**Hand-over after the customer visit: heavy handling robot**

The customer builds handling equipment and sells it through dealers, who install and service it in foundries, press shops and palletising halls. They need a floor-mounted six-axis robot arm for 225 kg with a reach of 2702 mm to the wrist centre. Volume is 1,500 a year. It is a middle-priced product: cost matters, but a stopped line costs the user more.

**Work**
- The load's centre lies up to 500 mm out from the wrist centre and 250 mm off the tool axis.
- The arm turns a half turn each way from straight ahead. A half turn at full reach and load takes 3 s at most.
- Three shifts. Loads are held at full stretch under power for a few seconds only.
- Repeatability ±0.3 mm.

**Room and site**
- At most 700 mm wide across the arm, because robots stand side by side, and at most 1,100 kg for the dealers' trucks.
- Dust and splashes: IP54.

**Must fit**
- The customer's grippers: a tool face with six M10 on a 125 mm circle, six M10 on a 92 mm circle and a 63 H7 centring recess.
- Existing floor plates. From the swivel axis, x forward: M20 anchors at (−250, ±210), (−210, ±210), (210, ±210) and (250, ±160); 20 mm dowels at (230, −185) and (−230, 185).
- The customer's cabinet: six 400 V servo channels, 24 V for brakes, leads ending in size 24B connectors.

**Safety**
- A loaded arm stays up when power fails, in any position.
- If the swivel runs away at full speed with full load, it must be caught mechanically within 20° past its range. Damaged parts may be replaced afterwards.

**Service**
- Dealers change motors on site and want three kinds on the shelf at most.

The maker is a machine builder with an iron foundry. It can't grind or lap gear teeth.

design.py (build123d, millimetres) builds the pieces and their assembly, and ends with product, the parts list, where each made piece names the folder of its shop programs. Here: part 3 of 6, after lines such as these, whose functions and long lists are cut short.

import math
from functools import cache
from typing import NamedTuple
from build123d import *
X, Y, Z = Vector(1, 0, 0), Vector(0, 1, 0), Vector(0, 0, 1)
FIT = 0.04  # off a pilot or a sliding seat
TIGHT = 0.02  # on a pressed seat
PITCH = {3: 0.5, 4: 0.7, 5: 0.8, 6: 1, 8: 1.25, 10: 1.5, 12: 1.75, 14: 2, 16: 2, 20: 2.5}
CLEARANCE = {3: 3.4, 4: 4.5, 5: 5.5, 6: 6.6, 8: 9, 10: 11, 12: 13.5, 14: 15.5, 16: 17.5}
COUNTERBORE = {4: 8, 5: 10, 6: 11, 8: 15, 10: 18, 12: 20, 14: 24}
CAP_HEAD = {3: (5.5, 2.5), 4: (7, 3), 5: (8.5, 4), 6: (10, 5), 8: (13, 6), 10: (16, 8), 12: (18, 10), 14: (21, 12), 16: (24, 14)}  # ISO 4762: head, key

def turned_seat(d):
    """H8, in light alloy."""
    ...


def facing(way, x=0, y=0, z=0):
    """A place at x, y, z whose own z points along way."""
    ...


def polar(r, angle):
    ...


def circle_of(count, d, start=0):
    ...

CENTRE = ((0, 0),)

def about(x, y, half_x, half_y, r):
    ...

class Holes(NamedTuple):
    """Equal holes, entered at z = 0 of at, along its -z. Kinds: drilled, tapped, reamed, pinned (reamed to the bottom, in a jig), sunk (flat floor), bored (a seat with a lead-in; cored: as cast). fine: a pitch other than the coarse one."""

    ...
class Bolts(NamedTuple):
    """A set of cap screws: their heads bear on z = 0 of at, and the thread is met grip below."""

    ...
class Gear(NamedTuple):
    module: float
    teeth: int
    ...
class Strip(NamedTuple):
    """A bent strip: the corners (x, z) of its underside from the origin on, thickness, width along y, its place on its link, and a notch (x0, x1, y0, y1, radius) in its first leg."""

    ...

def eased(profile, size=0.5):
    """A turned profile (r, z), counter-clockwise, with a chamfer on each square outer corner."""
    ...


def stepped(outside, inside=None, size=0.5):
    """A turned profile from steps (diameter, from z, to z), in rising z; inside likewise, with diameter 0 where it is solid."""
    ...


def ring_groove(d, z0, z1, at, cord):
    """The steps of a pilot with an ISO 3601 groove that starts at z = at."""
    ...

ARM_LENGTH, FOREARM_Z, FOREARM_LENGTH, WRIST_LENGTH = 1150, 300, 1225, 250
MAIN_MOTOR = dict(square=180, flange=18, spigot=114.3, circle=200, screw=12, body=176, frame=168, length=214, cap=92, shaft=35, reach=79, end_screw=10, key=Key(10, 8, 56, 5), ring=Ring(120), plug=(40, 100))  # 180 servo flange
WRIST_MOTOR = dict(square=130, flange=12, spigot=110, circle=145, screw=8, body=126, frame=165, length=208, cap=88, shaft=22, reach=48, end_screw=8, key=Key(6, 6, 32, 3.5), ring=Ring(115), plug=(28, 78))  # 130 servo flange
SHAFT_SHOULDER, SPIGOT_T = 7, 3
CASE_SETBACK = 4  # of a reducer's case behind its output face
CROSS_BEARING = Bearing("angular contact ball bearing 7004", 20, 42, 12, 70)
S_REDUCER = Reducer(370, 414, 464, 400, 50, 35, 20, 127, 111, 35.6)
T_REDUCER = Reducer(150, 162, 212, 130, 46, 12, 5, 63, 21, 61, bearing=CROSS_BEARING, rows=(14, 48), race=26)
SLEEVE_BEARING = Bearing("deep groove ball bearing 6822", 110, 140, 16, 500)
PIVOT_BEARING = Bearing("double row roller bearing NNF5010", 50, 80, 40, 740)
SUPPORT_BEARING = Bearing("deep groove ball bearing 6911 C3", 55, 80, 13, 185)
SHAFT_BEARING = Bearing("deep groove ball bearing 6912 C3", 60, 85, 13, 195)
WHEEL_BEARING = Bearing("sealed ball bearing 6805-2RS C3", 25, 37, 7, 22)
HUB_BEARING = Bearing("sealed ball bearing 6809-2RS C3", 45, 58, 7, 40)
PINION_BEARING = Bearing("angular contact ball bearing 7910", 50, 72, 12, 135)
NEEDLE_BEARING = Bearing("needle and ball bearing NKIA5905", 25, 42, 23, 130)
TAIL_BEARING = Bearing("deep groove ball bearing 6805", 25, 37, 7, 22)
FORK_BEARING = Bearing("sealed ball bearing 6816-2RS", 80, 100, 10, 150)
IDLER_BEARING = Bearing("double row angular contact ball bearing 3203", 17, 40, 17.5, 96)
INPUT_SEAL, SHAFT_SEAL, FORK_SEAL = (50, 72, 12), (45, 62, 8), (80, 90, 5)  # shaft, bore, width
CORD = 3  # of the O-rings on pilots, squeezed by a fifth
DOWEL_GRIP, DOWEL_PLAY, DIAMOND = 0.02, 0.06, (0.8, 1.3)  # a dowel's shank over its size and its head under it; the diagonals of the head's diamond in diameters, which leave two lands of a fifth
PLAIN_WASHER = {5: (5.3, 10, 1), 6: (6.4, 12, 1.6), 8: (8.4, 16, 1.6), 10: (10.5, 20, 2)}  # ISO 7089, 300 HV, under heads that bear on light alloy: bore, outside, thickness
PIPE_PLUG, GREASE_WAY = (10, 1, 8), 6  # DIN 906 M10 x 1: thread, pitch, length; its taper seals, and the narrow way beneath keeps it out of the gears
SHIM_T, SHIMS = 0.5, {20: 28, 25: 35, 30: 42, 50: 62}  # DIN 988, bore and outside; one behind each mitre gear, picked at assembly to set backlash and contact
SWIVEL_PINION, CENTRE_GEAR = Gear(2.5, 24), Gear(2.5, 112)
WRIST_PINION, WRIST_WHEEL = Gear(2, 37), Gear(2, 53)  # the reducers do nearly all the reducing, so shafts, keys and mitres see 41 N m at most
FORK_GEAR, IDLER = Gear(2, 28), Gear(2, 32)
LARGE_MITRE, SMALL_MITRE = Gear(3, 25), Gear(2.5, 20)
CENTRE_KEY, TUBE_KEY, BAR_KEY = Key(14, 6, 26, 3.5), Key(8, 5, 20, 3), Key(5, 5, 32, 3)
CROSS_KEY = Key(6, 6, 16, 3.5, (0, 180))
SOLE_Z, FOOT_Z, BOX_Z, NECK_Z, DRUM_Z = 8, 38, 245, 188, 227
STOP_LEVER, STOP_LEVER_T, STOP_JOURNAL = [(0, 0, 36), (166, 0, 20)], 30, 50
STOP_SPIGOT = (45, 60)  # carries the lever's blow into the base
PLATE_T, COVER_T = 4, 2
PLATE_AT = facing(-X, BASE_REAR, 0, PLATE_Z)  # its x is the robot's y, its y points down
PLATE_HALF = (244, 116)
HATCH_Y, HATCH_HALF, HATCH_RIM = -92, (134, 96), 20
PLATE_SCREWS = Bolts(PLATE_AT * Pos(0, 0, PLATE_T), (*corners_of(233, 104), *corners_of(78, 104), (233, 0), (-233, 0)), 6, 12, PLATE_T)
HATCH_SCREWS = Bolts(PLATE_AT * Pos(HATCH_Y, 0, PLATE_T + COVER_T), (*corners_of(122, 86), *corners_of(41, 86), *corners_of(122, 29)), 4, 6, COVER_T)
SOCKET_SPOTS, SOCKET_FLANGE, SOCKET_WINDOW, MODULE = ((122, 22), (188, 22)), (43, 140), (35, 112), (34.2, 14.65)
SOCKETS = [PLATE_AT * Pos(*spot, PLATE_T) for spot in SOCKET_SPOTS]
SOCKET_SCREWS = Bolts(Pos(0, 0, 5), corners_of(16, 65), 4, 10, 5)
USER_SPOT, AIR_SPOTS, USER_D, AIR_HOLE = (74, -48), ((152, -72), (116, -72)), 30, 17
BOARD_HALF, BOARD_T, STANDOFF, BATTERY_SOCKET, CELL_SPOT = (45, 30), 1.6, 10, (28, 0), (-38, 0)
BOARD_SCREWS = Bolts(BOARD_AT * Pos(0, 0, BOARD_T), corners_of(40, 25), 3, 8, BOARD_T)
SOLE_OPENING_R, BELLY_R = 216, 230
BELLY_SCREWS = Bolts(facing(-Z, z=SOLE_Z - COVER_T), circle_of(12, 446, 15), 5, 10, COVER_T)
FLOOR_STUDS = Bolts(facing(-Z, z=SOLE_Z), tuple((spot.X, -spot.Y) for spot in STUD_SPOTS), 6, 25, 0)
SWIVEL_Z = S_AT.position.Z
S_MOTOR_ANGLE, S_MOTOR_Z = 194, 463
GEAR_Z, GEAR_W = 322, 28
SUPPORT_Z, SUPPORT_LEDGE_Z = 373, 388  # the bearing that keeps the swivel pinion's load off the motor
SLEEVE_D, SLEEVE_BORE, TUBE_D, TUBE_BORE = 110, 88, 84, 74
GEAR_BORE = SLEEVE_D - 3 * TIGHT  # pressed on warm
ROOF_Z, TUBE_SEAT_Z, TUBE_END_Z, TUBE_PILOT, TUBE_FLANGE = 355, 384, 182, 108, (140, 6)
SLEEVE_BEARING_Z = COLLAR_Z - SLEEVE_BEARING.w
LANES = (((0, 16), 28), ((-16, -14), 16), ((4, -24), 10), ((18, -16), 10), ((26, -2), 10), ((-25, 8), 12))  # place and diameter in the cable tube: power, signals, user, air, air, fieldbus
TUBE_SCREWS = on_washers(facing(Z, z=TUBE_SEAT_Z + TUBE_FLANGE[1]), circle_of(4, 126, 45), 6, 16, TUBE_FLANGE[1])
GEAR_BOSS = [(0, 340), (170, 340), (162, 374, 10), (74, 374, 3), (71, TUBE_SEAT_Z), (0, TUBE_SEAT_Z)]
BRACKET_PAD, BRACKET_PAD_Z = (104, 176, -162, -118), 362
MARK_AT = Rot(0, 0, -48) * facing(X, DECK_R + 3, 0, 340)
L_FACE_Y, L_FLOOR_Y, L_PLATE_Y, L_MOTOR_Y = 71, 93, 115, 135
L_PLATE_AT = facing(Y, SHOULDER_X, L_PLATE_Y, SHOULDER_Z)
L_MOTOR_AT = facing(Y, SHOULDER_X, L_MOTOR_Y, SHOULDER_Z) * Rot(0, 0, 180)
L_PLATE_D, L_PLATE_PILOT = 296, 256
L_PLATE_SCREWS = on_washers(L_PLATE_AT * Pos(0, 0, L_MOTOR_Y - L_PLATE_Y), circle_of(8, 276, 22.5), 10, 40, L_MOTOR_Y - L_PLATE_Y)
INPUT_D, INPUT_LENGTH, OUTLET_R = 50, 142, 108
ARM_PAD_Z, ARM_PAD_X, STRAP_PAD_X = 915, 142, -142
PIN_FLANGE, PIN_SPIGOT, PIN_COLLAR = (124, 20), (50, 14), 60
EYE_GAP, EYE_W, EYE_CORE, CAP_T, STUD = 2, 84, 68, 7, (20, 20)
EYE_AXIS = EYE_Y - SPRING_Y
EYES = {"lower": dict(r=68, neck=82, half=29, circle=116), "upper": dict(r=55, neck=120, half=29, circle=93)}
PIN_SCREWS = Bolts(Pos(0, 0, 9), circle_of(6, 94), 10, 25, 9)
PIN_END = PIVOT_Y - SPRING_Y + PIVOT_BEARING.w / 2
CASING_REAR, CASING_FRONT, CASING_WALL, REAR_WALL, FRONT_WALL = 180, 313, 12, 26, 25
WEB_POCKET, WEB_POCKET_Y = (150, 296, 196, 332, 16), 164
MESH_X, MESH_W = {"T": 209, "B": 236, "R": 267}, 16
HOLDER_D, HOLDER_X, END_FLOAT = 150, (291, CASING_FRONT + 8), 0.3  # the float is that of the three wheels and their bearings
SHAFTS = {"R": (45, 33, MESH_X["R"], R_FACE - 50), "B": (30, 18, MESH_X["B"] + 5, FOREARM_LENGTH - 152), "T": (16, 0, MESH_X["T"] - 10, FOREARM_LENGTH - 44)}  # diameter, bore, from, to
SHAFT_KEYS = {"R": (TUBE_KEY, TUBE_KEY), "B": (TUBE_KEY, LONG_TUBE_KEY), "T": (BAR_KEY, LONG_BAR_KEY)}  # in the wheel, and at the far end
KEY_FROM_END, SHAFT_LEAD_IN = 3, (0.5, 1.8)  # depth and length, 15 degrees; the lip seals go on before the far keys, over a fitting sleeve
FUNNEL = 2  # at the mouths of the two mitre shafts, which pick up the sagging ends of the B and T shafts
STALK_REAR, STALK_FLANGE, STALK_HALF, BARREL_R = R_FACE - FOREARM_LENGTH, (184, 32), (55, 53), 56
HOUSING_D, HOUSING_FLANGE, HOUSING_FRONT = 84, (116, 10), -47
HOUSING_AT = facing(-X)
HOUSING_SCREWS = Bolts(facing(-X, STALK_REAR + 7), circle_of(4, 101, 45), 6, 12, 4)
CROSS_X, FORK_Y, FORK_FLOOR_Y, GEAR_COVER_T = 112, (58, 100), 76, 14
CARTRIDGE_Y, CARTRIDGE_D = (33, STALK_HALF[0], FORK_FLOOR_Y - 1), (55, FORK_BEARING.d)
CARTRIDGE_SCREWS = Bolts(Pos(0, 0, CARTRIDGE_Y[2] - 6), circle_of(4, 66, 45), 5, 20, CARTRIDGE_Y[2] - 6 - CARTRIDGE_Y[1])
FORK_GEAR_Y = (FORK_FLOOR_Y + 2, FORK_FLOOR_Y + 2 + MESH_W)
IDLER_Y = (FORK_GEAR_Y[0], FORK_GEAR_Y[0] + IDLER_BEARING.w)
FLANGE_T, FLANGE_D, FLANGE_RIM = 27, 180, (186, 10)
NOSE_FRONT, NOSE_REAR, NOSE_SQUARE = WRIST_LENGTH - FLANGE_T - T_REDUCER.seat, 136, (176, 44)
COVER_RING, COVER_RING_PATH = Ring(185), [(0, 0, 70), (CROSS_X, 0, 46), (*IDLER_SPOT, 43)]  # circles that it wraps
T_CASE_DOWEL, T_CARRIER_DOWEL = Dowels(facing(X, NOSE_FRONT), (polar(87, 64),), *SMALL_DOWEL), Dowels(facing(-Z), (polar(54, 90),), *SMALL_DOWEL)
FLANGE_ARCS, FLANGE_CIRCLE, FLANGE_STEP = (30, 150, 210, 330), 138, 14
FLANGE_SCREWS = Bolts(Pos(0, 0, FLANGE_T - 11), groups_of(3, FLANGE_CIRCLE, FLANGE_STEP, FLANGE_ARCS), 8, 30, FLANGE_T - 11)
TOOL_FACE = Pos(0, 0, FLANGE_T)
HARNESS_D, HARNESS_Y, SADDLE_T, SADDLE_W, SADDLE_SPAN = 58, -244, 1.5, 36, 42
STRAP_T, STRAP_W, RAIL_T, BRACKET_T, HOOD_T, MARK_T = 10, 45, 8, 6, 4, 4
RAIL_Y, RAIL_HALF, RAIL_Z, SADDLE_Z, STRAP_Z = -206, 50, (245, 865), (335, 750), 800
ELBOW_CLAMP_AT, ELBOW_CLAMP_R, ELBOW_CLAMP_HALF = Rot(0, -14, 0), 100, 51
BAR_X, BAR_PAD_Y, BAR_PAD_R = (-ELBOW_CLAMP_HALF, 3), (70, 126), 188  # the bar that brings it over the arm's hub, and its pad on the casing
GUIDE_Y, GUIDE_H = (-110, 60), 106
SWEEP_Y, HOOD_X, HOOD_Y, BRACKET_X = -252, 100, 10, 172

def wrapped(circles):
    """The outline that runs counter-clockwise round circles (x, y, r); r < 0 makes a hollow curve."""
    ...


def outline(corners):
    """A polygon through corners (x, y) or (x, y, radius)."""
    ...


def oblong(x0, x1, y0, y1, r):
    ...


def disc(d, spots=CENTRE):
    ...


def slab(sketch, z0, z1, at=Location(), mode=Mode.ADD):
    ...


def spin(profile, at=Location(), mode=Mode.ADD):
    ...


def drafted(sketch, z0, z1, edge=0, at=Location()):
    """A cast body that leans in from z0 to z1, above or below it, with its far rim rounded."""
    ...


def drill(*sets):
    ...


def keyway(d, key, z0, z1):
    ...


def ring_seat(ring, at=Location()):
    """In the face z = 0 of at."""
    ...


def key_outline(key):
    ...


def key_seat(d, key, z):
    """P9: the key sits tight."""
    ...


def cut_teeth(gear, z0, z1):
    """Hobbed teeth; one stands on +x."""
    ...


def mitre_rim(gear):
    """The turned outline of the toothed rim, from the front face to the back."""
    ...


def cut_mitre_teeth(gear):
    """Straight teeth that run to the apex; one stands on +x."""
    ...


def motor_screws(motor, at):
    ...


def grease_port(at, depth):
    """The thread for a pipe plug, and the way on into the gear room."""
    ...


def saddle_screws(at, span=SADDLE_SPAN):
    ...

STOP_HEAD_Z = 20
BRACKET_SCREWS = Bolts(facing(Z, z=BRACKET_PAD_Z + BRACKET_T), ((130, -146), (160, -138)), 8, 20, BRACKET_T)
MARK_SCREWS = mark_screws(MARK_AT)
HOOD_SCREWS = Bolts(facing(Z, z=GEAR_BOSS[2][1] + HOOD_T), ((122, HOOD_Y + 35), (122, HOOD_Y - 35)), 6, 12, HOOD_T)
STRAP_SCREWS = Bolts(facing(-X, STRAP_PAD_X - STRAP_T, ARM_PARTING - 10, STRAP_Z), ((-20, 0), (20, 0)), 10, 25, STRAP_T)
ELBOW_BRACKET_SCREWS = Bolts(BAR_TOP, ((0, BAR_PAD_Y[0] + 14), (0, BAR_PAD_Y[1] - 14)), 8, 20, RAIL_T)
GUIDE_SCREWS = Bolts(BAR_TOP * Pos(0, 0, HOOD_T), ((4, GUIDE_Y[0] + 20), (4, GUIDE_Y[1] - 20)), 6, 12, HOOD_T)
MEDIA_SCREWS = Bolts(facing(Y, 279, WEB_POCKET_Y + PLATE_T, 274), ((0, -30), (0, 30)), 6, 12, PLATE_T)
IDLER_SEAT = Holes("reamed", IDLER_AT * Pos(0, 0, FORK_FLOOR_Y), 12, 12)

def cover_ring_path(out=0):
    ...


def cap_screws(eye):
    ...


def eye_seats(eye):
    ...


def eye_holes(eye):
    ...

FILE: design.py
def eye_skin(eye):
    with BuildPart() as part:
        with BuildSketch() as plan:
            Circle(eye["r"] + 1)
            add(oblong(0, eye["neck"] + 30, -eye["half"] - 10, eye["half"] + 10, 5))
            fillet([v for v in plan.vertices() if 10 < v.X < eye["r"]], 12)
        for z in (0, EYE_W):
            add(drafted(plan.sketch, EYE_AXIS, z, 3))
        split(bisect_by=Plane.YZ.offset(eye["neck"]), keep=Keep.BOTTOM)
        if eye["neck"] > 100:
            for side in (1, -1):
                near, far = EYE_AXIS + side * eye["half"], EYE_AXIS + side * EYE_W
                slab(outline([(eye["r"] + 8, near, 10), (200, near), (200, far), (eye["r"] + 2, far)]), -60, 60, facing(-Y), Mode.SUBTRACT)
    return part.part


def spring_eye(eye):
    with BuildPart() as part:
        add(eye_skin(eye))
        slab(disc(EYE_CORE), 0, EYE_W, mode=Mode.SUBTRACT)
        drill(*eye_seats(eye), *eye_holes(eye))
    return part.part


def make_lower_eye():
    return spring_eye(EYES["lower"])


def make_upper_eye():
    return spring_eye(EYES["upper"])


# ================================================================ turned pieces
def turned(profile, *holes):
    with BuildPart() as part:
        spin(profile)
        drill(*holes)
    return part.part


TUBE_GROOVES, PLATE_GROOVE_Z, HOLDER_GROOVE_Z = (TUBE_END_Z + 14, TUBE_SEAT_Z - 8), -6.5, HOLDER_X[0] + 8
TUBE_TOP = TUBE_SEAT_Z + TUBE_FLANGE[1]
CABLE_TUBE = stepped(
    [*ring_groove(TUBE_D, TUBE_END_Z, TUBE_SEAT_Z - 13, TUBE_GROOVES[0], CORD), *ring_groove(TUBE_PILOT - FIT, TUBE_SEAT_Z - 13, TUBE_SEAT_Z, TUBE_GROOVES[1], CORD), (TUBE_FLANGE[0], TUBE_SEAT_Z, TUBE_TOP)],
    [(TUBE_BORE + 5, TUBE_END_Z, TUBE_END_Z), (TUBE_BORE, TUBE_END_Z + 6, TUBE_SEAT_Z), (TUBE_BORE + 8, TUBE_TOP, TUBE_TOP)],
)  # both mouths flare for the cables
CABLE_TUBE_HOLES = [TUBE_SCREWS.seats.clear()]
PLATE_H = L_MOTOR_Y - L_PLATE_Y
MOTOR_PLATE = stepped([*ring_groove(L_PLATE_PILOT - FIT, -9, 0, PLATE_GROOVE_Z, CORD), (L_PLATE_D, 0, PLATE_H)], [(60, -9, 0), (INPUT_SEAL[1], 0, PLATE_H - 4), (turned_seat(MAIN_MOTOR["spigot"]), PLATE_H - 4, PLATE_H)])
L_OUTLET = Pos(0, OUTLET_R, PLATE_H)
MOTOR_PLATE_HOLES = [L_PLATE_SCREWS.seats.within(L_PLATE_AT).clear(), motor_screws(MAIN_MOTOR, L_MOTOR_AT).within(L_PLATE_AT).tap(), *grease_port(L_OUTLET, PLATE_H + 10)]
HOLDER_SHOULDER = HOLDER_X[0] + SHAFT_BEARING.w
HOLDER = stepped(
    ring_groove(HOLDER_D - FIT, *HOLDER_X, HOLDER_GROOVE_Z, CORD),
    [(SHAFT_BEARING.outside + FIT / 2, HOLDER_X[0], HOLDER_SHOULDER), (79, HOLDER_SHOULDER, HOLDER_SHOULDER + 2), (SHAFT_SEAL[0] + 2, HOLDER_SHOULDER + 2, CASING_FRONT), (SHAFT_SEAL[1], CASING_FRONT, HOLDER_X[1])],
)
PIVOT_PIN = stepped([(PIN_SPIGOT[0] - FIT, -PIN_SPIGOT[1], 0), (PIN_FLANGE[0], 0, PIN_FLANGE[1]), (PIN_COLLAR, PIN_FLANGE[1], PIN_END - PIVOT_BEARING.w), (PIVOT_BEARING.journal, PIN_END - PIVOT_BEARING.w, PIN_END - 0.5)], size=0.8)
WASHERS = {8: (28, 5), 10: (42, 8), 12: (60, 9)}  # by screw: outside, thickness
PIN_END_SCREW = Bolts(Pos(0, 0, PIN_END + WASHERS[12][1]), CENTRE, 12, 30, WASHERS[12][1] + 0.5)
PIVOT_PIN_HOLES = [PIN_SCREWS.sunk(PIN_FLANGE[1] - 9), PIN_SCREWS.clear(), PIN_END_SCREW.tap()]
HOUSING_END = -STALK_REAR - 1
HOUSING_BEARINGS = (-HOUSING_FRONT, HOUSING_END - HOUSING_FLANGE[1] - PINION_BEARING.w)
HOUSING = stepped(
    [(HOUSING_D - 1, HOUSING_BEARINGS[0], 124), (HOUSING_D - FIT, 124, HOUSING_END - HOUSING_FLANGE[1]), (HOUSING_FLANGE[0], HOUSING_END - HOUSING_FLANGE[1], HOUSING_END)],
    [(PINION_BEARING.housing, HOUSING_BEARINGS[0], HOUSING_BEARINGS[0] + PINION_BEARING.w), (66, HOUSING_BEARINGS[0] + PINION_BEARING.w, HOUSING_BEARINGS[1]), (PINION_BEARING.housing, HOUSING_BEARINGS[1], HOUSING_END - 8), (84, HOUSING_END - 8, HOUSING_END)],
)
HOUSING_HOLES = [HOUSING_SCREWS.within(HOUSING_AT).sunk(6), HOUSING_SCREWS.within(HOUSING_AT).clear()]
NUT_SLOT = (38, 62, 12, 8)  # lets a hex key at the lock nut's radial screw: from and to radius, width, depth
CROSS_BEARINGS = (CARTRIDGE_Y[0], CARTRIDGE_Y[2] - CROSS_BEARING.w)
CARTRIDGE = stepped(
    [(CARTRIDGE_D[0] - FIT, *CARTRIDGE_Y[:2]), (FORK_BEARING.journal, *CARTRIDGE_Y[1:])],
    [(CROSS_BEARING.housing, CROSS_BEARINGS[0], CROSS_BEARINGS[0] + CROSS_BEARING.w), (37, CROSS_BEARINGS[0] + CROSS_BEARING.w, CROSS_BEARINGS[1]), (CROSS_BEARING.housing, CROSS_BEARINGS[1], CARTRIDGE_Y[2])],
)
CARTRIDGE_HOLES = [CARTRIDGE_SCREWS.sunk(6), CARTRIDGE_SCREWS.clear()]
CROSS_END_SCREW = Bolts(Pos(0, 0, FORK_GEAR_Y[1] + WASHERS[8][1]), CENTRE, 8, 16, WASHERS[8][1] + 0.5)
IDLER_PIN = stepped([(IDLER_SEAT.d + TIGHT, FORK_FLOOR_Y - 10, FORK_FLOOR_Y), (23, FORK_FLOOR_Y, FORK_GEAR_Y[0]), (IDLER_BEARING.journal, IDLER_Y[0], IDLER_Y[1] - 0.5), (IDLER_SEAT.d - FIT, IDLER_Y[1] - 0.5, FORK_Y[1] + 6)])
IDLER_SPACER = stepped([(22, IDLER_Y[1], FORK_Y[1] - 0.2)], [(IDLER_SEAT.d + 0.1, IDLER_Y[1], FORK_Y[1] - 0.2)], 0.4)
SPACER_Y = (CROSS_BEARINGS[0] + CROSS_BEARING.w, CROSS_BEARINGS[1])
CROSS_SPACER = stepped([(26, *SPACER_Y)], [(CROSS_BEARING.d + 0.1, *SPACER_Y)], 0.4)  # takes the end screw's clamp force, and its ground length sets the bearings' preload
STOP_TOP = STOP_LEVER_T + 5
STOP_BUSH = stepped(
    [(STOP_SPIGOT[0] - FIT, -STOP_SPIGOT[1], 0), (STOP_JOURNAL - 0.1, 0, STOP_LEVER_T + 0.5), (STOP_JOURNAL + 14, STOP_LEVER_T + 0.5, STOP_TOP)],
    [(CLEARANCE[12], -STOP_SPIGOT[1], STOP_HEAD_Z), (COUNTERBORE[12], STOP_HEAD_Z, STOP_TOP)],
)
TOOL_FLANGE = stepped([(T_REDUCER.bore + 16 - FIT, -3, 0), (FLANGE_RIM[0], 0, FLANGE_RIM[1]), (FLANGE_D - TIGHT, FLANGE_RIM[1], FLANGE_T)], [(0, -3, FLANGE_T - 10), (63, FLANGE_T - 10, FLANGE_T)], 1)  # 180 h6, 63 H7
TOOL_HOLES = [
    Holes("tapped", TOOL_FACE, 10, 16, circle_of(6, 125) + circle_of(6, 92)),  # ISO 9409-1-125-6-M10
    Holes("reamed", TOOL_FACE, 10, 8, circle_of(2, 125, 90)), Holes("reamed", TOOL_FACE, 9, 8, circle_of(2, 92, 90)), FLANGE_SCREWS.clear(),
]
FLANGE_SLOT = (15, 11)


def washer_profile(screw):
    return stepped([(WASHERS[screw][0], 0, WASHERS[screw][1])], [(CLEARANCE[screw], 0, WASHERS[screw][1])], 0.4)


def cap_profile(eye):
    seat = EYE_AXIS + PIVOT_BEARING.w / 2 - EYE_W
    return stepped([(PIVOT_BEARING.outside - FIT, seat, 0), (2 * eye["r"] - 2, 0, CAP_T)], [(72, seat, -2), (0, -2, CAP_T)], 1)


def cap_holes(eye):
    seats = cap_screws(eye).seats.within(Pos(0, 0, EYE_W))
    return [seats.sunk(CAP_T - seats.grip, PLAIN_WASHER[5][1] + 1), seats.clear()]


def make_cable_tube():
    return turned(CABLE_TUBE, *CABLE_TUBE_HOLES)


def make_motor_plate():
    return turned(MOTOR_PLATE, *MOTOR_PLATE_HOLES)


def make_bearing_holder():
    return turned(HOLDER)


def make_pivot_pin():
    return turned(PIVOT_PIN, *PIVOT_PIN_HOLES)


def make_lower_cap():
    return turned(cap_profile(EYES["lower"]), *cap_holes(EYES["lower"]))


def make_upper_cap():
    return turned(cap_profile(EYES["upper"]), *cap_holes(EYES["upper"]))


def make_pinion_housing():
    r0, r1, width, depth = NUT_SLOT
    with BuildPart() as part:
        spin(HOUSING)
        slab(wrapped([(r1, 0, width / 2), (r0, 0, width / 2)]), HOUSING_END - depth, HOUSING_END, mode=Mode.SUBTRACT)
        drill(*HOUSING_HOLES)
    return part.part


def make_cartridge():
    return turned(CARTRIDGE, *CARTRIDGE_HOLES)


def make_idler_pin():
    return turned(IDLER_PIN)


def make_idler_spacer():
    return turned(IDLER_SPACER)


def make_cross_spacer():
    return turned(CROSS_SPACER)


def make_stop_bush():
    return turned(STOP_BUSH)


def make_small_washer():
    return turned(washer_profile(8))


def make_swivel_washer():
    return turned(washer_profile(10))


def make_pivot_washer():
    return turned(washer_profile(12))


def make_tool_flange():
    with BuildPart() as part:
        spin(TOOL_FLANGE)
        with BuildSketch(TOOL_FACE):
            for angle in FLANGE_ARCS:
                SlotArc(Edge.make_circle(FLANGE_CIRCLE / 2, start_angle=angle - FLANGE_STEP, end_angle=angle + FLANGE_STEP), FLANGE_SLOT[0])
        extrude(amount=-FLANGE_SLOT[1], mode=Mode.SUBTRACT)
        drill(*TOOL_HOLES, T_CARRIER_DOWEL.below())
    return part.part


STOP_LEVER_BORE = Holes("bored", Pos(0, 0, STOP_LEVER_T), STOP_JOURNAL, STOP_LEVER_T + 0.5)


def make_stop_lever():
    with BuildPart() as part:
        slab(wrapped(STOP_LEVER), 0, STOP_LEVER_T)
        drill(STOP_LEVER_BORE)
    return part.part


# ================================================================ gears and shafts
class Wheel(NamedTuple):
    """A spur gear: its teeth, its turned blank, where the teeth lie, and its keyway (bore, key, from, to)."""

    gear: Gear
    blank: list
    teeth: tuple
    keyway: tuple = ()


def motor_pinion(motor, gear, z0, z1, hub, journal=()):
    """z = 0 on the motor's flange. A washer on the shaft's end draws it against the shoulder. journal: the steps of a hub that has a bearing."""
    seat, end = motor["reach"] + 1, max(z1, motor["reach"] + 1)
    outside = [*journal, (hub, journal[-1][2] if journal else SHAFT_SHOULDER, z0), (2 * gear.tip, z0, z1)] + [(hub, z1, end)] * (end > z1)
    inside = [(motor["shaft"], SHAFT_SHOULDER, seat)] + [(WASHERS[motor["end_screw"]][0] + 2, seat, end)] * (end > seat)
    return Wheel(gear, stepped(outside, inside), (z0, z1), (motor["shaft"], motor["key"], SHAFT_SHOULDER, seat))


def wrist_wheel(axis, behind, ahead, inside):
    z0, z1 = MESH_X[axis], MESH_X[axis] + MESH_W
    return Wheel(WRIST_WHEEL, stepped([*behind, (2 * WRIST_WHEEL.tip, z0, z1), *ahead], inside), (z0, z1), (SHAFTS[axis][0], SHAFT_KEYS[axis][0], *inside[-1][1:]))


T_X, B_X, R_X = MESH_X["T"], MESH_X["B"], MESH_X["R"]
# Each wheel rides on a bearing at both ends: casing, T wheel, B wheel, R wheel, holder. A shaft is pressed into its wheel until it is
# flush with the rear end of the bore, and then stands 3 mm or more clear of the key behind it.
# The wheels are pressed together on a bench, T into B and both into R: the front one lies on the anvil, and a split ring in the gap behind
# the bearing pushes its outer ring home. The set then slides into the casing, whose seat is H7
SUPPORT_END = S_MOTOR_Z - SUPPORT_Z
SUPPORT_JOURNAL = [(SUPPORT_BEARING.d - 1, SHAFT_SHOULDER, SUPPORT_END - SUPPORT_BEARING.w), (SUPPORT_BEARING.journal, SUPPORT_END - SUPPORT_BEARING.w, SUPPORT_END), (60, SUPPORT_END, SUPPORT_END + 3)]
WHEEL_BEARINGS, HUB_BEARING_X = (T_X - 3 - WHEEL_BEARING.w, T_X + MESH_W + 2), R_X - 4 - HUB_BEARING.w
WHEEL_BORE = {axis: SHAFTS[axis][0] - grip for axis, grip in zip("RBT", (2 * TIGHT, 1.5 * TIGHT, TIGHT))}  # this press fit holds each h6 shaft lengthwise
FORK_HUB_D = 33  # closes round the two keyways, and stays inside the cross bearing's outer ring

WHEELS = {
    "swivel pinion": motor_pinion(MAIN_MOTOR, SWIVEL_PINION, S_MOTOR_Z - GEAR_Z - GEAR_W - 2, S_MOTOR_Z - GEAR_Z + 2, 52, SUPPORT_JOURNAL),
    "centre gear": Wheel(CENTRE_GEAR, stepped([(2 * CENTRE_GEAR.tip, 0, GEAR_W)], [(GEAR_BORE, 0, GEAR_W)]), (0, GEAR_W), (SLEEVE_D, CENTRE_KEY, 0, GEAR_W)),
    **{f"{axis} pinion": motor_pinion(WRIST_MOTOR, WRIST_PINION, x - CASING_REAR - 1, x - CASING_REAR + MESH_W + 1, 40) for axis, x in MESH_X.items()},
    "T wheel": wrist_wheel("T", [(WHEEL_BEARING.journal, T_X - 10, T_X - 3), (28.5, T_X - 3, T_X)], [(28.5, T_X + 16, T_X + 18), (WHEEL_BEARING.journal, T_X + 18, T_X + 25)], [(WHEEL_BORE["T"], T_X - 10, T_X + 25)]),
    "B wheel": wrist_wheel("B", [(60, B_X - 9, B_X)], [(48.5, B_X + 16, HUB_BEARING_X), (HUB_BEARING.journal, HUB_BEARING_X, B_X + 27)], [(WHEEL_BEARING.housing, B_X - 9, B_X - 2), (34, B_X - 2, B_X + 5), (WHEEL_BORE["B"], B_X + 5, B_X + 27)]),
    "R wheel": wrist_wheel("R", [(70, HUB_BEARING_X, R_X)], [(65, R_X + 16, HOLDER_X[0]), (SHAFT_BEARING.journal, HOLDER_X[0], HOLDER_SHOULDER)], [(HUB_BEARING.housing, HUB_BEARING_X, R_X - 4), (54, R_X - 4, R_X), (WHEEL_BORE["R"], R_X, HOLDER_SHOULDER)]),
    "fork gear": Wheel(FORK_GEAR, stepped([(FORK_HUB_D, CARTRIDGE_Y[2], FORK_GEAR_Y[0]), (2 * FORK_GEAR.tip, *FORK_GEAR_Y)], [(CROSS_BEARING.d + FIT, CARTRIDGE_Y[2], FORK_GEAR_Y[1])]), FORK_GEAR_Y, (CROSS_BEARING.d, CROSS_KEY, CARTRIDGE_Y[2], FORK_GEAR_Y[1])),
    "idler": Wheel(IDLER, stepped([(2 * IDLER.tip, *FORK_GEAR_Y), (52, FORK_GEAR_Y[1], IDLER_Y[1] + 2)], [(IDLER_BEARING.outside - TIGHT, *IDLER_Y), (35, IDLER_Y[1], IDLER_Y[1] + 2)]), FORK_GEAR_Y),
}


def spur_gear(wheel):
    with BuildPart() as part:
        spin(wheel.blank)
        cut_teeth(wheel.gear, *wheel.teeth)
        if wheel.keyway:
            keyway(*wheel.keyway)
    return part.part


def make_swivel_pinion():
    return spur_gear(WHEELS["swivel pinion"])


def make_centre_gear():
    return spur_gear(WHEELS["centre gear"])


def make_roll_pinion():
    return spur_gear(WHEELS["R pinion"])


def make_bend_pinion():
    return spur_gear(WHEELS["B pinion"])


def make_twist_pinion():
    return spur_gear(WHEELS["T pinion"])


def make_roll_wheel():
    return spur_gear(WHEELS["R wheel"])


def make_bend_wheel():
    return spur_gear(WHEELS["B wheel"])


def make_twist_wheel():
    return spur_gear(WHEELS["T wheel"])


def make_fork_gear():
    return spur_gear(WHEELS["fork gear"])


def make_idler_gear():
    return spur_gear(WHEELS["idler"])


def mitre(gear, shank, inside, way=(), funnel=False):
    """A mitre gear with its apex at the origin."""
    rim = mitre_rim(gear)
    chain = lambda steps, z: [point for (d, z1), z0 in zip(steps, [z] + [end for _, end in steps]) for point in ((d / 2, z0), (d / 2, z1))]
    *bore, (r, end) = chain(inside, rim[0][1])
    mouth = [(r + FUNNEL, end), (r, end - FUNNEL)] if funnel else [(r, end)]
    return Wheel(gear, eased(chain(shank, rim[3][1]) + mouth + bore[::-1]) + rim, (), way)


NUT_Z, NUT = HOUSING_BEARINGS[1] + PINION_BEARING.w, (50, 1.5, 70, 13)  # KMK10: a socket draws it against the spacer, and a radial screw sets its locking insert
SPACER_Z = (HOUSING_BEARINGS[0] + PINION_BEARING.w, HOUSING_BEARINGS[1])
PINION_SPACER = stepped([(56, *SPACER_Z)], [(PINION_BEARING.d + 0.1, *SPACER_Z)], 0.4)  # its ground length sets the bearings' preload, and it covers the two set screws
# The T pinion is located both ways: rearward by the balls of its needle bearing, forward by a circlip, the tail bearing and the tail spacer,
# which two set screws hold by its groove. The spacer is picked with the shim, for 0.03 mm of float, and the twist shaft slides in the pinion.
NEEDLE_Z, TAIL_Z, B_HUB_Z, T_HUB_Z, CROSS_KEY_Z = 33, 102, 56, 44, 84.5
NEEDLE_END, TAIL_END = NEEDLE_Z + NEEDLE_BEARING.w, TAIL_Z + TAIL_BEARING.w
CIRCLIP, CIRCLIP_GROOVE, T_PINION_END = (23.9, 29.9, 1.2), 1.3, TAIL_END + 5  # DIN 471 for a 25 shaft: bore, outside, thickness
B_SOCKET_Z, SPACER_BORE = FOREARM_LENGTH - SHAFTS["B"][3] - 2, 39
SET_SCREW, SET_SCREW_Z, V_DEPTH, V_ROOT = (5, 6, 0.5), 79, 1.5, 0.65  # ISO 4027: thread, length, tip; the groove's root is relieved, so the cone bears on both flanks
SPACER_R = (SPACER_BORE - 0.1) / 2
SET_SCREW_R = SPACER_R - V_DEPTH + SET_SCREW[2] / 2 + SET_SCREW[1]
SET_SCREW_HOLES = [Holes("tapped", facing(side * Y, 0, side * PINION_BEARING.d / 2, SET_SCREW_Z), SET_SCREW[0], 8) for side in (1, -1)]
V_GROOVE = [(SPACER_R - deep, SET_SCREW_Z + side * half) for side in (-1, 1) for deep, half in ((0, V_DEPTH), (V_DEPTH - V_ROOT, V_ROOT), (V_DEPTH, V_ROOT))[::-side]]
TAIL_SPACER = eased([(SPACER_R, NEEDLE_END), *V_GROOVE, (SPACER_R, TAIL_Z - 2), (18.2, TAIL_Z - 2), (18.2, TAIL_Z), (16.5, TAIL_Z), (16.5, NEEDLE_END)], 0.3)
MITRES = {
    "B pinion": mitre(LARGE_MITRE, [(57, HOUSING_BEARINGS[0] - SHIM_T), (PINION_BEARING.journal, NUT_Z - 4), (47.5, NUT_Z + 0.5), (NUT[0], NUT_Z + NUT[3] + 1)], [(NEEDLE_BEARING.housing, NEEDLE_END), (SPACER_BORE, TAIL_Z - 1), (TAIL_BEARING.housing, TAIL_END + 1), (35.6, B_SOCKET_Z), (SHAFTS["B"][0] + FIT, NUT_Z + NUT[3] + 1)], (SHAFTS["B"][0], TUBE_KEY.sliding, B_SOCKET_Z, NUT_Z + NUT[3] + 1), True),
    "B wheel": mitre(LARGE_MITRE, [(50, B_HUB_Z - SHIM_T)], [(30, B_HUB_Z - SHIM_T)], (30, TUBE_KEY, 28, B_HUB_Z)),
    "T pinion": mitre(SMALL_MITRE, [(30, NEEDLE_Z - SHIM_T), (NEEDLE_BEARING.journal, NEEDLE_END), (24.8, TAIL_Z - 1), (TAIL_BEARING.journal, TAIL_END), (CIRCLIP[0], TAIL_END + CIRCLIP_GROOVE), (24.8, T_PINION_END)], [(SHAFTS["T"][0] + FIT, T_PINION_END)], (SHAFTS["T"][0], BAR_KEY.sliding, 17, T_PINION_END), True),
    "cross shaft": mitre(SMALL_MITRE, [(26, CARTRIDGE_Y[0] - SHIM_T), (CROSS_BEARING.journal, FORK_GEAR_Y[1] - 0.5)], [(0, FORK_GEAR_Y[1] - 0.5)]),
    "T wheel": mitre(SMALL_MITRE, [(32, T_HUB_Z - SHIM_T)], [(20, T_HUB_Z - SHIM_T)], (20, CROSS_KEY, 17, T_HUB_Z)),
}


def mitre_gear(wheel):
    with BuildPart() as part:
        spin(wheel.blank)
        cut_mitre_teeth(wheel.gear)
        if wheel.keyway:
            keyway(*wheel.keyway)
    return part.part


def make_bend_mitre_shaft():
    with BuildPart() as part:
        add(mitre_gear(MITRES["B pinion"]))
        drill(*SET_SCREW_HOLES)
    return part.part


def make_pinion_spacer():
    return turned(PINION_SPACER)


def make_bend_mitre_gear():
    return mitre_gear(MITRES["B wheel"])


def make_twist_mitre_shaft():
    return mitre_gear(MITRES["T pinion"])


def make_tail_spacer():
    return turned(TAIL_SPACER)


def make_twist_mitre_gear():
    return mitre_gear(MITRES["T wheel"])


def make_cross_shaft():
    with BuildPart() as part:
        add(mitre_gear(MITRES["cross shaft"]))
        key_seat(CROSS_BEARING.d, CROSS_KEY, CROSS_KEY_Z)
        drill(CROSS_END_SCREW.tap())
    return part.part


def shaft_keys(axis):
    """Each key of a long shaft, and the z of its middle."""
    return [(key, end + way * (KEY_FROM_END + key.length / 2)) for key, end, way in zip(SHAFT_KEYS[axis], SHAFTS[axis][2:], (1, -1))]


def long_shaft(axis):
    (d, bore, z0, z1), (deep, long) = SHAFTS[axis], SHAFT_LEAD_IN
    with BuildPart() as part:
        spin([(bore / 2, z0), (d / 2 - deep, z0), (d / 2, z0 + long), (d / 2, z1 - long), (d / 2 - deep, z1), (bore / 2, z1)])
        for key, z in shaft_keys(axis):
            key_seat(d, key, z)
    return part.part


def make_roll_shaft():
    return long_shaft("R")


def make_bend_shaft():
    return long_shaft("B")


def make_twist_shaft():
    return long_shaft("T")


# ================================================================ sheet metal
def laid(origin, along, up):
    return Plane(origin, x_dir=along, z_dir=up).location


RAIL_FACE = RAIL_Y - RAIL_T
RAIL_AT = facing(-Y, y=RAIL_Y)
SADDLES = [facing(-Y, y=RAIL_FACE, z=z) for z in SADDLE_Z]
ELBOW_SADDLE = ELBOW_CLAMP_AT * facing(-Y, y=RAIL_FACE, z=ELBOW_CLAMP_R)
HEAD_SADDLE = facing(Y, BRACKET_X, SWEEP_Y + BRACKET_T, 432) * Rot(0, 0, 60)
RAIL_SCREWS = Bolts(facing(-Y, y=RAIL_FACE), ((-38, STRAP_Z), (38, STRAP_Z)), 8, 16, RAIL_T)
STRAP = Strip([(0, 0), (164, 0), (14 - RAIL_Y, 78), (14 - RAIL_Y, RAIL_HALF - STRAP_PAD_X + STRAP_T)], STRAP_T, STRAP_W, laid((STRAP_PAD_X - STRAP_T, 14, STRAP_Z), -Y, X))
BAR_LENGTH = BAR_PAD_Y[1] - RAIL_Y
ELBOW_BRACKET = Strip([(0, 0), (BAR_LENGTH, 0), (BAR_LENGTH, ELBOW_CLAMP_R - BAR_PAD_R - 26)], RAIL_T, 2 * ELBOW_CLAMP_HALF, ELBOW_CLAMP_AT * laid((0, BAR_PAD_Y[1], BAR_PAD_R), -Y, Z), (-20, BAR_LENGTH - 36, BAR_X[1], 80, 15))
HEAD_BRACKET = Strip([(0, 0), (-124 - SWEEP_Y, 0), (-124 - SWEEP_Y, 126)], BRACKET_T, 120, laid((BRACKET_X, -124, BRACKET_PAD_Z), -Y, Z))
HOOD = Strip([(0, 0), (134 - HOOD_X, 0), (134 - HOOD_X, 184), (136, 266)], HOOD_T, 140, laid((134, HOOD_Y, GEAR_BOSS[2][1]), -X, Z))
MEDIA_BRACKET = Strip([(0, 0), (30, 0), (30, 56), (124, 56)], PLATE_T, 96, laid((288, WEB_POCKET_Y, 274), -X, Y))
MEDIA_AT, MEDIA_SPOTS = MEDIA_BRACKET.at * Pos(0, 0, 56 + MEDIA_BRACKET.t), ((66, 0), (106, 24), (106, -24))
GUIDE = Strip([(0, 0), (ELBOW_CLAMP_HALF, 0), (ELBOW_CLAMP_HALF, GUIDE_H)], HOOD_T, GUIDE_Y[1] - GUIDE_Y[0], ELBOW_CLAMP_AT * laid((0, sum(GUIDE_Y) / 2, BAR_PAD_R + RAIL_T), -X, Z))


def through(bolts, t):
    """The tapped holes of a screw set, right through a sheet."""
    return bolts.tap()._replace(depth=t + 2 * PITCH[bolts.d])


STRIP_HOLES = {
    "strap": [STRAP_SCREWS.within(STRAP.at).clear(), through(RAIL_SCREWS.within(STRAP.at), STRAP.t)],
    "elbow bracket": [ELBOW_BRACKET_SCREWS.within(ELBOW_BRACKET.at).clear(), *[through(bolts.within(ELBOW_BRACKET.at), ELBOW_BRACKET.t) for bolts in (saddle_screws(ELBOW_SADDLE), GUIDE_SCREWS)]],
    "head bracket": [BRACKET_SCREWS.within(HEAD_BRACKET.at).clear(), through(saddle_screws(HEAD_SADDLE).within(HEAD_BRACKET.at), HEAD_BRACKET.t)],
    "media bracket": [MEDIA_SCREWS.within(MEDIA_BRACKET.at).clear(), *[Holes("drilled", MEDIA_AT, d, PLATE_T + 0.5, spots).within(MEDIA_BRACKET.at) for d, spots in ((USER_D + 0.5, MEDIA_SPOTS[:1]), (AIR_HOLE, MEDIA_SPOTS[1:]))]],
    "hood": [HOOD_SCREWS.within(HOOD.at).clear()],
    "guide": [GUIDE_SCREWS.within(GUIDE.at).clear()],  # the sleeve lies in its corner
}


def bend_radius(t):
    return 1.5 * t


def bent_strip(strip, holes):
    points, r = [Vector(*p) for p in strip.path], bend_radius(strip.t)
    ways = [(b - a).normalized() for a, b in zip(points, points[1:])]
    under, over = [], []
    for point, u, v in zip(points, ways[:1] + ways, ways + ways[-1:]):
        turn, lifted = u.cross(v).Z, point + Z.cross(u + v) * (strip.t / (1 + u.dot(v)))
        under.append((point.X, point.Y, r + strip.t * (turn > 0))[: 3 if abs(turn) > 1e-6 else 2])
        over.append((lifted.X, lifted.Y, r + strip.t * (turn < 0))[: 3 if abs(turn) > 1e-6 else 2])
    with BuildPart() as part:
        slab(outline(under + over[::-1]), -strip.width / 2, strip.width / 2, facing(-Y))
        if strip.notch:
            slab(oblong(*strip.notch), 0, strip.t, mode=Mode.SUBTRACT)
        drill(*holes)
    return part.part


def make_rail_strap():
    return bent_strip(STRAP, STRIP_HOLES["strap"])


def make_elbow_bracket():
    return bent_strip(ELBOW_BRACKET, STRIP_HOLES["elbow bracket"])


def make_head_bracket():
    return bent_strip(HEAD_BRACKET, STRIP_HOLES["head bracket"])


def make_media_bracket():
    return bent_strip(MEDIA_BRACKET, STRIP_HOLES["media bracket"])


def make_cable_hood():
    return bent_strip(HOOD, STRIP_HOLES["hood"])


def make_cable_guide():
    return bent_strip(GUIDE, STRIP_HOLES["guide"])


class Panel(NamedTuple):
    """A flat sheet on z = 0: outline and windows as (x0, x1, y0, y1, corner radius)."""

    t: float
    edge: tuple
    holes: list
    windows: tuple = ()


HATCH_AT, BELLY_AT = PLATE_AT * Pos(HATCH_Y, 0, PLATE_T), facing(-Z, z=SOLE_Z)
BELLY_HOLES = BELLY_SCREWS.within(BELLY_AT).clear()
PANELS = {
    "connector plate": Panel(
        PLATE_T, about(0, 0, *PLATE_HALF, 6),
        [PLATE_SCREWS.within(PLATE_AT).clear(), *[through(bolts.within(PLATE_AT), PLATE_T) for bolts in (HATCH_SCREWS, *[SOCKET_SCREWS._replace(at=at * SOCKET_SCREWS.at) for at in SOCKETS])], Holes("drilled", Pos(0, 0, PLATE_T), USER_D + 0.5, PLATE_T, (USER_SPOT,)), Holes("drilled", Pos(0, 0, PLATE_T), AIR_HOLE, PLATE_T, AIR_SPOTS)],
        (about(HATCH_Y, 0, HATCH_HALF[0] - HATCH_RIM, HATCH_HALF[1] - HATCH_RIM, 10), *[about(*spot, SOCKET_WINDOW[0] / 2, SOCKET_WINDOW[1] / 2, 2) for spot in SOCKET_SPOTS]),
    ),
    "hatch": Panel(COVER_T, about(0, 0, *HATCH_HALF, 6), [HATCH_SCREWS.within(HATCH_AT).clear(), Holes("drilled", Pos(0, 0, COVER_T), 4.2, COVER_T, BOARD_SCREWS.spots)]),
    "zero mark": Panel(MARK_T, (-9, 9, -30, 14, 2), [MARK_SCREWS.within(MARK_AT).clear()]),
    "rail": Panel(RAIL_T, (-RAIL_HALF, RAIL_HALF, *RAIL_Z, 6), [RAIL_SCREWS.within(RAIL_AT).clear(), *[through(saddle_screws(at).within(RAIL_AT), RAIL_T) for at in SADDLES]]),
    "board": Panel(BOARD_T, about(0, 0, *BOARD_HALF, 2), [Holes("drilled", Pos(0, 0, BOARD_T), 3.2, BOARD_T, BOARD_SCREWS.spots), Holes("drilled", Pos(*CELL_SPOT, BOARD_T), 2.6, BOARD_T, ((2.75, 6), (49.25, -6)))]),  # the last for the cell's holder
}


def flat_sheet(panel):
    with BuildPart() as part:
        slab(oblong(*panel.edge), 0, panel.t)
        for window in panel.windows:
            slab(oblong(*window), 0, panel.t, mode=Mode.SUBTRACT)
        drill(*panel.holes)
    return part.part


def make_connector_plate():
    return flat_sheet(PANELS["connector plate"])


def make_battery_hatch():
    return flat_sheet(PANELS["hatch"])


def make_zero_mark():
    return flat_sheet(PANELS["zero mark"])


def make_belly_plate():
    with BuildPart() as part:
        slab(disc(2 * BELLY_R), 0, COVER_T)
        drill(BELLY_HOLES)
    return part.part


def make_cable_rail():
    return flat_sheet(PANELS["rail"])


def make_battery_board():
    return flat_sheet(PANELS["board"])


# ================================================================ bought parts
def hexagon(across_flats):
    return outline([polar(across_flats / math.sqrt(3), 60 * k) for k in range(6)])


@cache
def cap_screw(d, length):
    head, key = CAP_HEAD[d]
    with BuildPart() as part:
        spin([(0, -length), (d / 2 - 0.5, -length), (d / 2, 0.5 - length), (d / 2, 0), (head / 2, 0), (head / 2, 0.9 * d), (head / 2 - 0.09 * d, d), (0, d)])
        slab(hexagon(key), 0.45 * d, d, mode=Mode.SUBTRACT)
    return part.part


@cache
def grease_plug():
    d, _, length = PIPE_PLUG
    with BuildPart() as part:
        spin([(0, -length), (d / 2 - 0.6, -length), (d / 2, 0.6 - length), (d / 2, 0), (0, 0)])
        slab(hexagon(5), -4, 0, mode=Mode.SUBTRACT)
    return part.part


@cache
def dowel(d, length):
    """The lands of its head lie on y."""
    x, y = (share * d / 2 for share in DIAMOND)
    with BuildPart() as part:
        spin(stepped([(d + DOWEL_GRIP, 0, length / 2), (d - DOWEL_PLAY, length / 2, length)], size=d / 10))
        slab(disc(2 * d) - outline([(x, 0), (0, y), (-x, 0), (0, -y)]), length / 2, length, mode=Mode.SUBTRACT)
    return part.part


@cache
def flat_ring(bore, outside, t):
    return turned([(bore / 2, 0), (outside / 2, 0), (outside / 2, t), (bore / 2, t)])


def shim(d):
    return flat_ring(d + 0.1, SHIMS[d], SHIM_T)


def cable_seal(z0, z1):
    with BuildPart() as part:
        spin(stepped([(TUBE_BORE, z0, z1)], size=1))
        for spot, d in LANES:
            slab(disc(d, [spot]), z0, z1, mode=Mode.SUBTRACT)
    return part.part


@cache
def feather_key(key):
    with BuildPart() as part:
        slab(key_outline(key), 0, key.h)
    return part.part


@cache
def o_ring(pilot):
    """On the floor of its groove; z = 0 at the groove's start."""
    with BuildPart() as part:
        with Locations((0, 0, 2 / 3 * CORD)):
            Torus(pilot / 2 - 0.3 * CORD, CORD / 2)
    return part.part


@cache
def face_ring(ring):
    """On the floor of its groove; z = 0 on the face."""
    with BuildPart() as part:
        with Locations((0, 0, ring.cord / 2 - ring.depth)):
            Torus(ring.r, ring.cord / 2)
    return part.part


def cover_ring():
    path = Pos(0, 0, COVER_RING.depth - COVER_RING.cord / 2) * cover_ring_path().wire()
    with BuildPart() as part:
        sweep(Plane(path @ 0, z_dir=path % 0) * disc(COVER_RING.cord), path)
    return part.part


@cache
def lip_seal(d, outside, w):
    r0, r1, t = d / 2, outside / 2, min(2, w / 4)
    return turned([(r1, 0, 0.4 * t), (r1, w, 0.4 * t), (r1 - t, w), (r1 - t, t), (r0 + 1.5 * t, t), (r0 + 1.25 * t, w - t), (r0, w - t), (r0, w - 1.5 * t), (r0 + t / 2, 0)])


@cache
def stop_nut():
    with BuildPart() as part:
        slab(hexagon(10), 0, 5.2)
        slab(disc(9), 5.2, 7)
        slab(disc(FLOOR_STUDS.d), 0, 7, mode=Mode.SUBTRACT)
    return part.part


def earth_lug():
    with BuildPart() as part:
        slab(wrapped([(0, 0, 6), (-12, 0, 3)]), 0, SADDLE_T)
        slab(disc(6.4), 12, 22, facing(-X, z=3.3))
        slab(disc(6.4), 0, SADDLE_T, mode=Mode.SUBTRACT)
    return part.part


@cache
def inner_ring(bearing):
    r, h, w = bearing.d / 2, (bearing.outside - bearing.d) / 2, bearing.w
    return turned([(r, 0, 0.6), (r + 0.3 * h, 0), (r + 0.3 * h, 0.3 * w), (r + 0.2 * h, 0.5 * w), (r + 0.3 * h, 0.7 * w), (r + 0.3 * h, w), (r, w, 0.6)])


@cache
def outer_ring(bearing):
    """With its cage and rolling elements as one band."""
    r, h, w = bearing.d / 2 + 0.03, (bearing.outside - bearing.d) / 2, bearing.w
    band = [(r + 0.72 * h, 0), (r + 0.72 * h, 0.12 * w), (r + 0.3 * h, 0.12 * w), (r + 0.3 * h, 0.3 * w), (r + 0.2 * h, 0.5 * w)]
    return turned([(bearing.outside / 2, 0, 0.6), (bearing.outside / 2, w, 0.6), *[(x, w - z) for x, z in band], *band[-2::-1]])


def circlip():
    bore, outside, t = CIRCLIP
    with BuildPart() as part:
        slab(disc(outside) + oblong(-16.2, -11, -5, 5, 2) - disc(bore) - oblong(-20, 0, -0.6, 0.6, 0.1) - disc(2, ((-14, 2.7), (-14, -2.7))), 0, t)
    return part.part


@cache
def set_screw():
    d, length, tip = SET_SCREW
    with BuildPart() as part:
        spin([(0, -length), (tip / 2, -length), (d / 2, (d - tip) / 2 - length), (d / 2, 0), (0, 0)])
        slab(hexagon(d / 2), -2, 0, mode=Mode.SUBTRACT)
    return part.part


def lock_nut():
    d, _, outside, w = NUT
    with BuildPart() as part:
        spin([(d / 2, 0), (d / 2 + 3.5, 0), (d / 2 + 4, 2), (outside / 2, 4), (outside / 2, w), (d / 2, w)])
        with PolarLocations(outside / 2, 4, 45):
            Box(5, 6, 3 * w, mode=Mode.SUBTRACT)
        slab(hexagon(3), -4, 0, facing(X, outside / 2, 0, 7.5), Mode.SUBTRACT)
    return part.part


def raceways(unit):
    """The line between case and carrier, from the output face back: two rows of angular contact balls."""
    r, ball = unit.carrier / 2, min(7, unit.carrier / 40)
    return [(r + dr, z + dz) for z in (-(unit.race or 8 + 2 * ball), 4 + 2 * ball - unit.length + 6) for dr, dz in ((0, ball), (-ball, 0), (0, -ball))]


def reducer_case(unit, holes, ring=None, square=None):
    r, end = unit.carrier / 2 + 0.05, max(unit.seat + unit.pilot_t, unit.length - 6, *unit.discs)
    pilot = [(unit.pilot - FIT, -unit.seat - unit.pilot_t, -unit.seat)]
    if unit.pilot_t >= 12:
        pilot = ring_groove(*pilot[0], 5 - unit.seat - unit.pilot_t, CORD)
    tail = [(unit.pilot - 16 if unit.pilot - 16 > unit.carrier + 6 else unit.carrier + 4, -end, -unit.seat - unit.pilot_t)] * (end > unit.seat + unit.pilot_t)
    outside = [(d / 2, z) for d, *ends in [*tail, *pilot, (unit.flange, -unit.seat, -unit.nose), (unit.body - FIT, -unit.nose, -CASE_SETBACK)] for z in ends]
    inside = [(r, -CASE_SETBACK), *[(x + 0.05, z) for x, z in raceways(unit)], (r, -end)] if unit.pilot > unit.carrier else [(r, -CASE_SETBACK), *[(x + 0.05, z) for x, z in raceways(unit)], (r, 3 - unit.seat), (unit.pilot / 2 - 6, 3 - unit.seat), (unit.pilot / 2 - 6, -end)]
    if unit.discs:
        inside[-1:] = [(r, -unit.discs[0]), (unit.bore / 2, -unit.discs[0]), (unit.bore / 2, -end)]
    with BuildPart() as part:
        spin(eased(outside + inside, 0.8))
        if square:
            slab(oblong(-square / 2, square / 2, -square / 2, square / 2, NOSE_SQUARE[1] - 4), -unit.length, 0, mode=Mode.INTERSECT)
        if ring:
            ring_seat(ring, facing(-Z, z=-unit.seat))
        drill(*holes)
    return part.part


def bearing_room(unit):
    """The carrier's seat for the bearings of its input; its shoulders touch the outer rings only."""
    front, back, r = -unit.rows[0], -unit.rows[1] - unit.bearing.w, unit.bearing.housing / 2
    side = [(unit.bore / 2, 1), (r - 2.5, 1), (r - 2.5, 0), (r, 0)]
    return [(x, front + z) for x, z in side] + [(x, back - z) for x, z in side[::-1]]


def sleeve_seat():
    """The mouth of the swivel reducer's carrier; its shoulder touches the sleeve bearing's outer ring only."""
    r, z = (SLEEVE_BEARING.outside + FIT / 2) / 2, SLEEVE_BEARING_Z - SWIVEL_Z
    return [(r, 0), (r, z), (r - 2.5, z), (r - 2.5, z - 1), (S_REDUCER.bore / 2, z - 1)]


def reducer_carrier(unit, holes, ring, tail_bore=None, mouth=None):
    r, bore = unit.carrier / 2 - FIT / 2, unit.bore / 2
    rear = [(r, -unit.length), *raceways(unit)[::-1]] if unit.pilot > unit.carrier else [(unit.pilot / 2 - 7, -unit.length), (unit.pilot / 2 - 7, 4 - unit.seat), (r, 4 - unit.seat), *raceways(unit)[::-1]]
    inside = [(bore, 29 - unit.length), (tail_bore / 2, 29 - unit.length), (tail_bore / 2, -unit.length)] if tail_bore else [(bore, -unit.length)]
    room = bearing_room(unit) if unit.bearing else []
    mouth = mouth or [(bore + 8, 0), (bore + 8, -4), (bore, -4)]
    with BuildPart() as part:
        spin(eased([*rear, (r, 0), *mouth, *room, *inside]))
        ring_seat(ring)
        drill(*holes)
    return part.part


def journals(unit, z0, z1, rows):
    """The steps of an input, with a shoulder between its two bearings, which begin at rows."""
    first, second = sorted(rows)
    return [(unit.bearing.journal, z0, first + unit.bearing.w), (unit.bearing.d + 4, first + unit.bearing.w, second), (unit.bearing.journal, second, z1)]

def input_rows(unit):
    return [-depth - unit.bearing.w for depth in unit.rows]
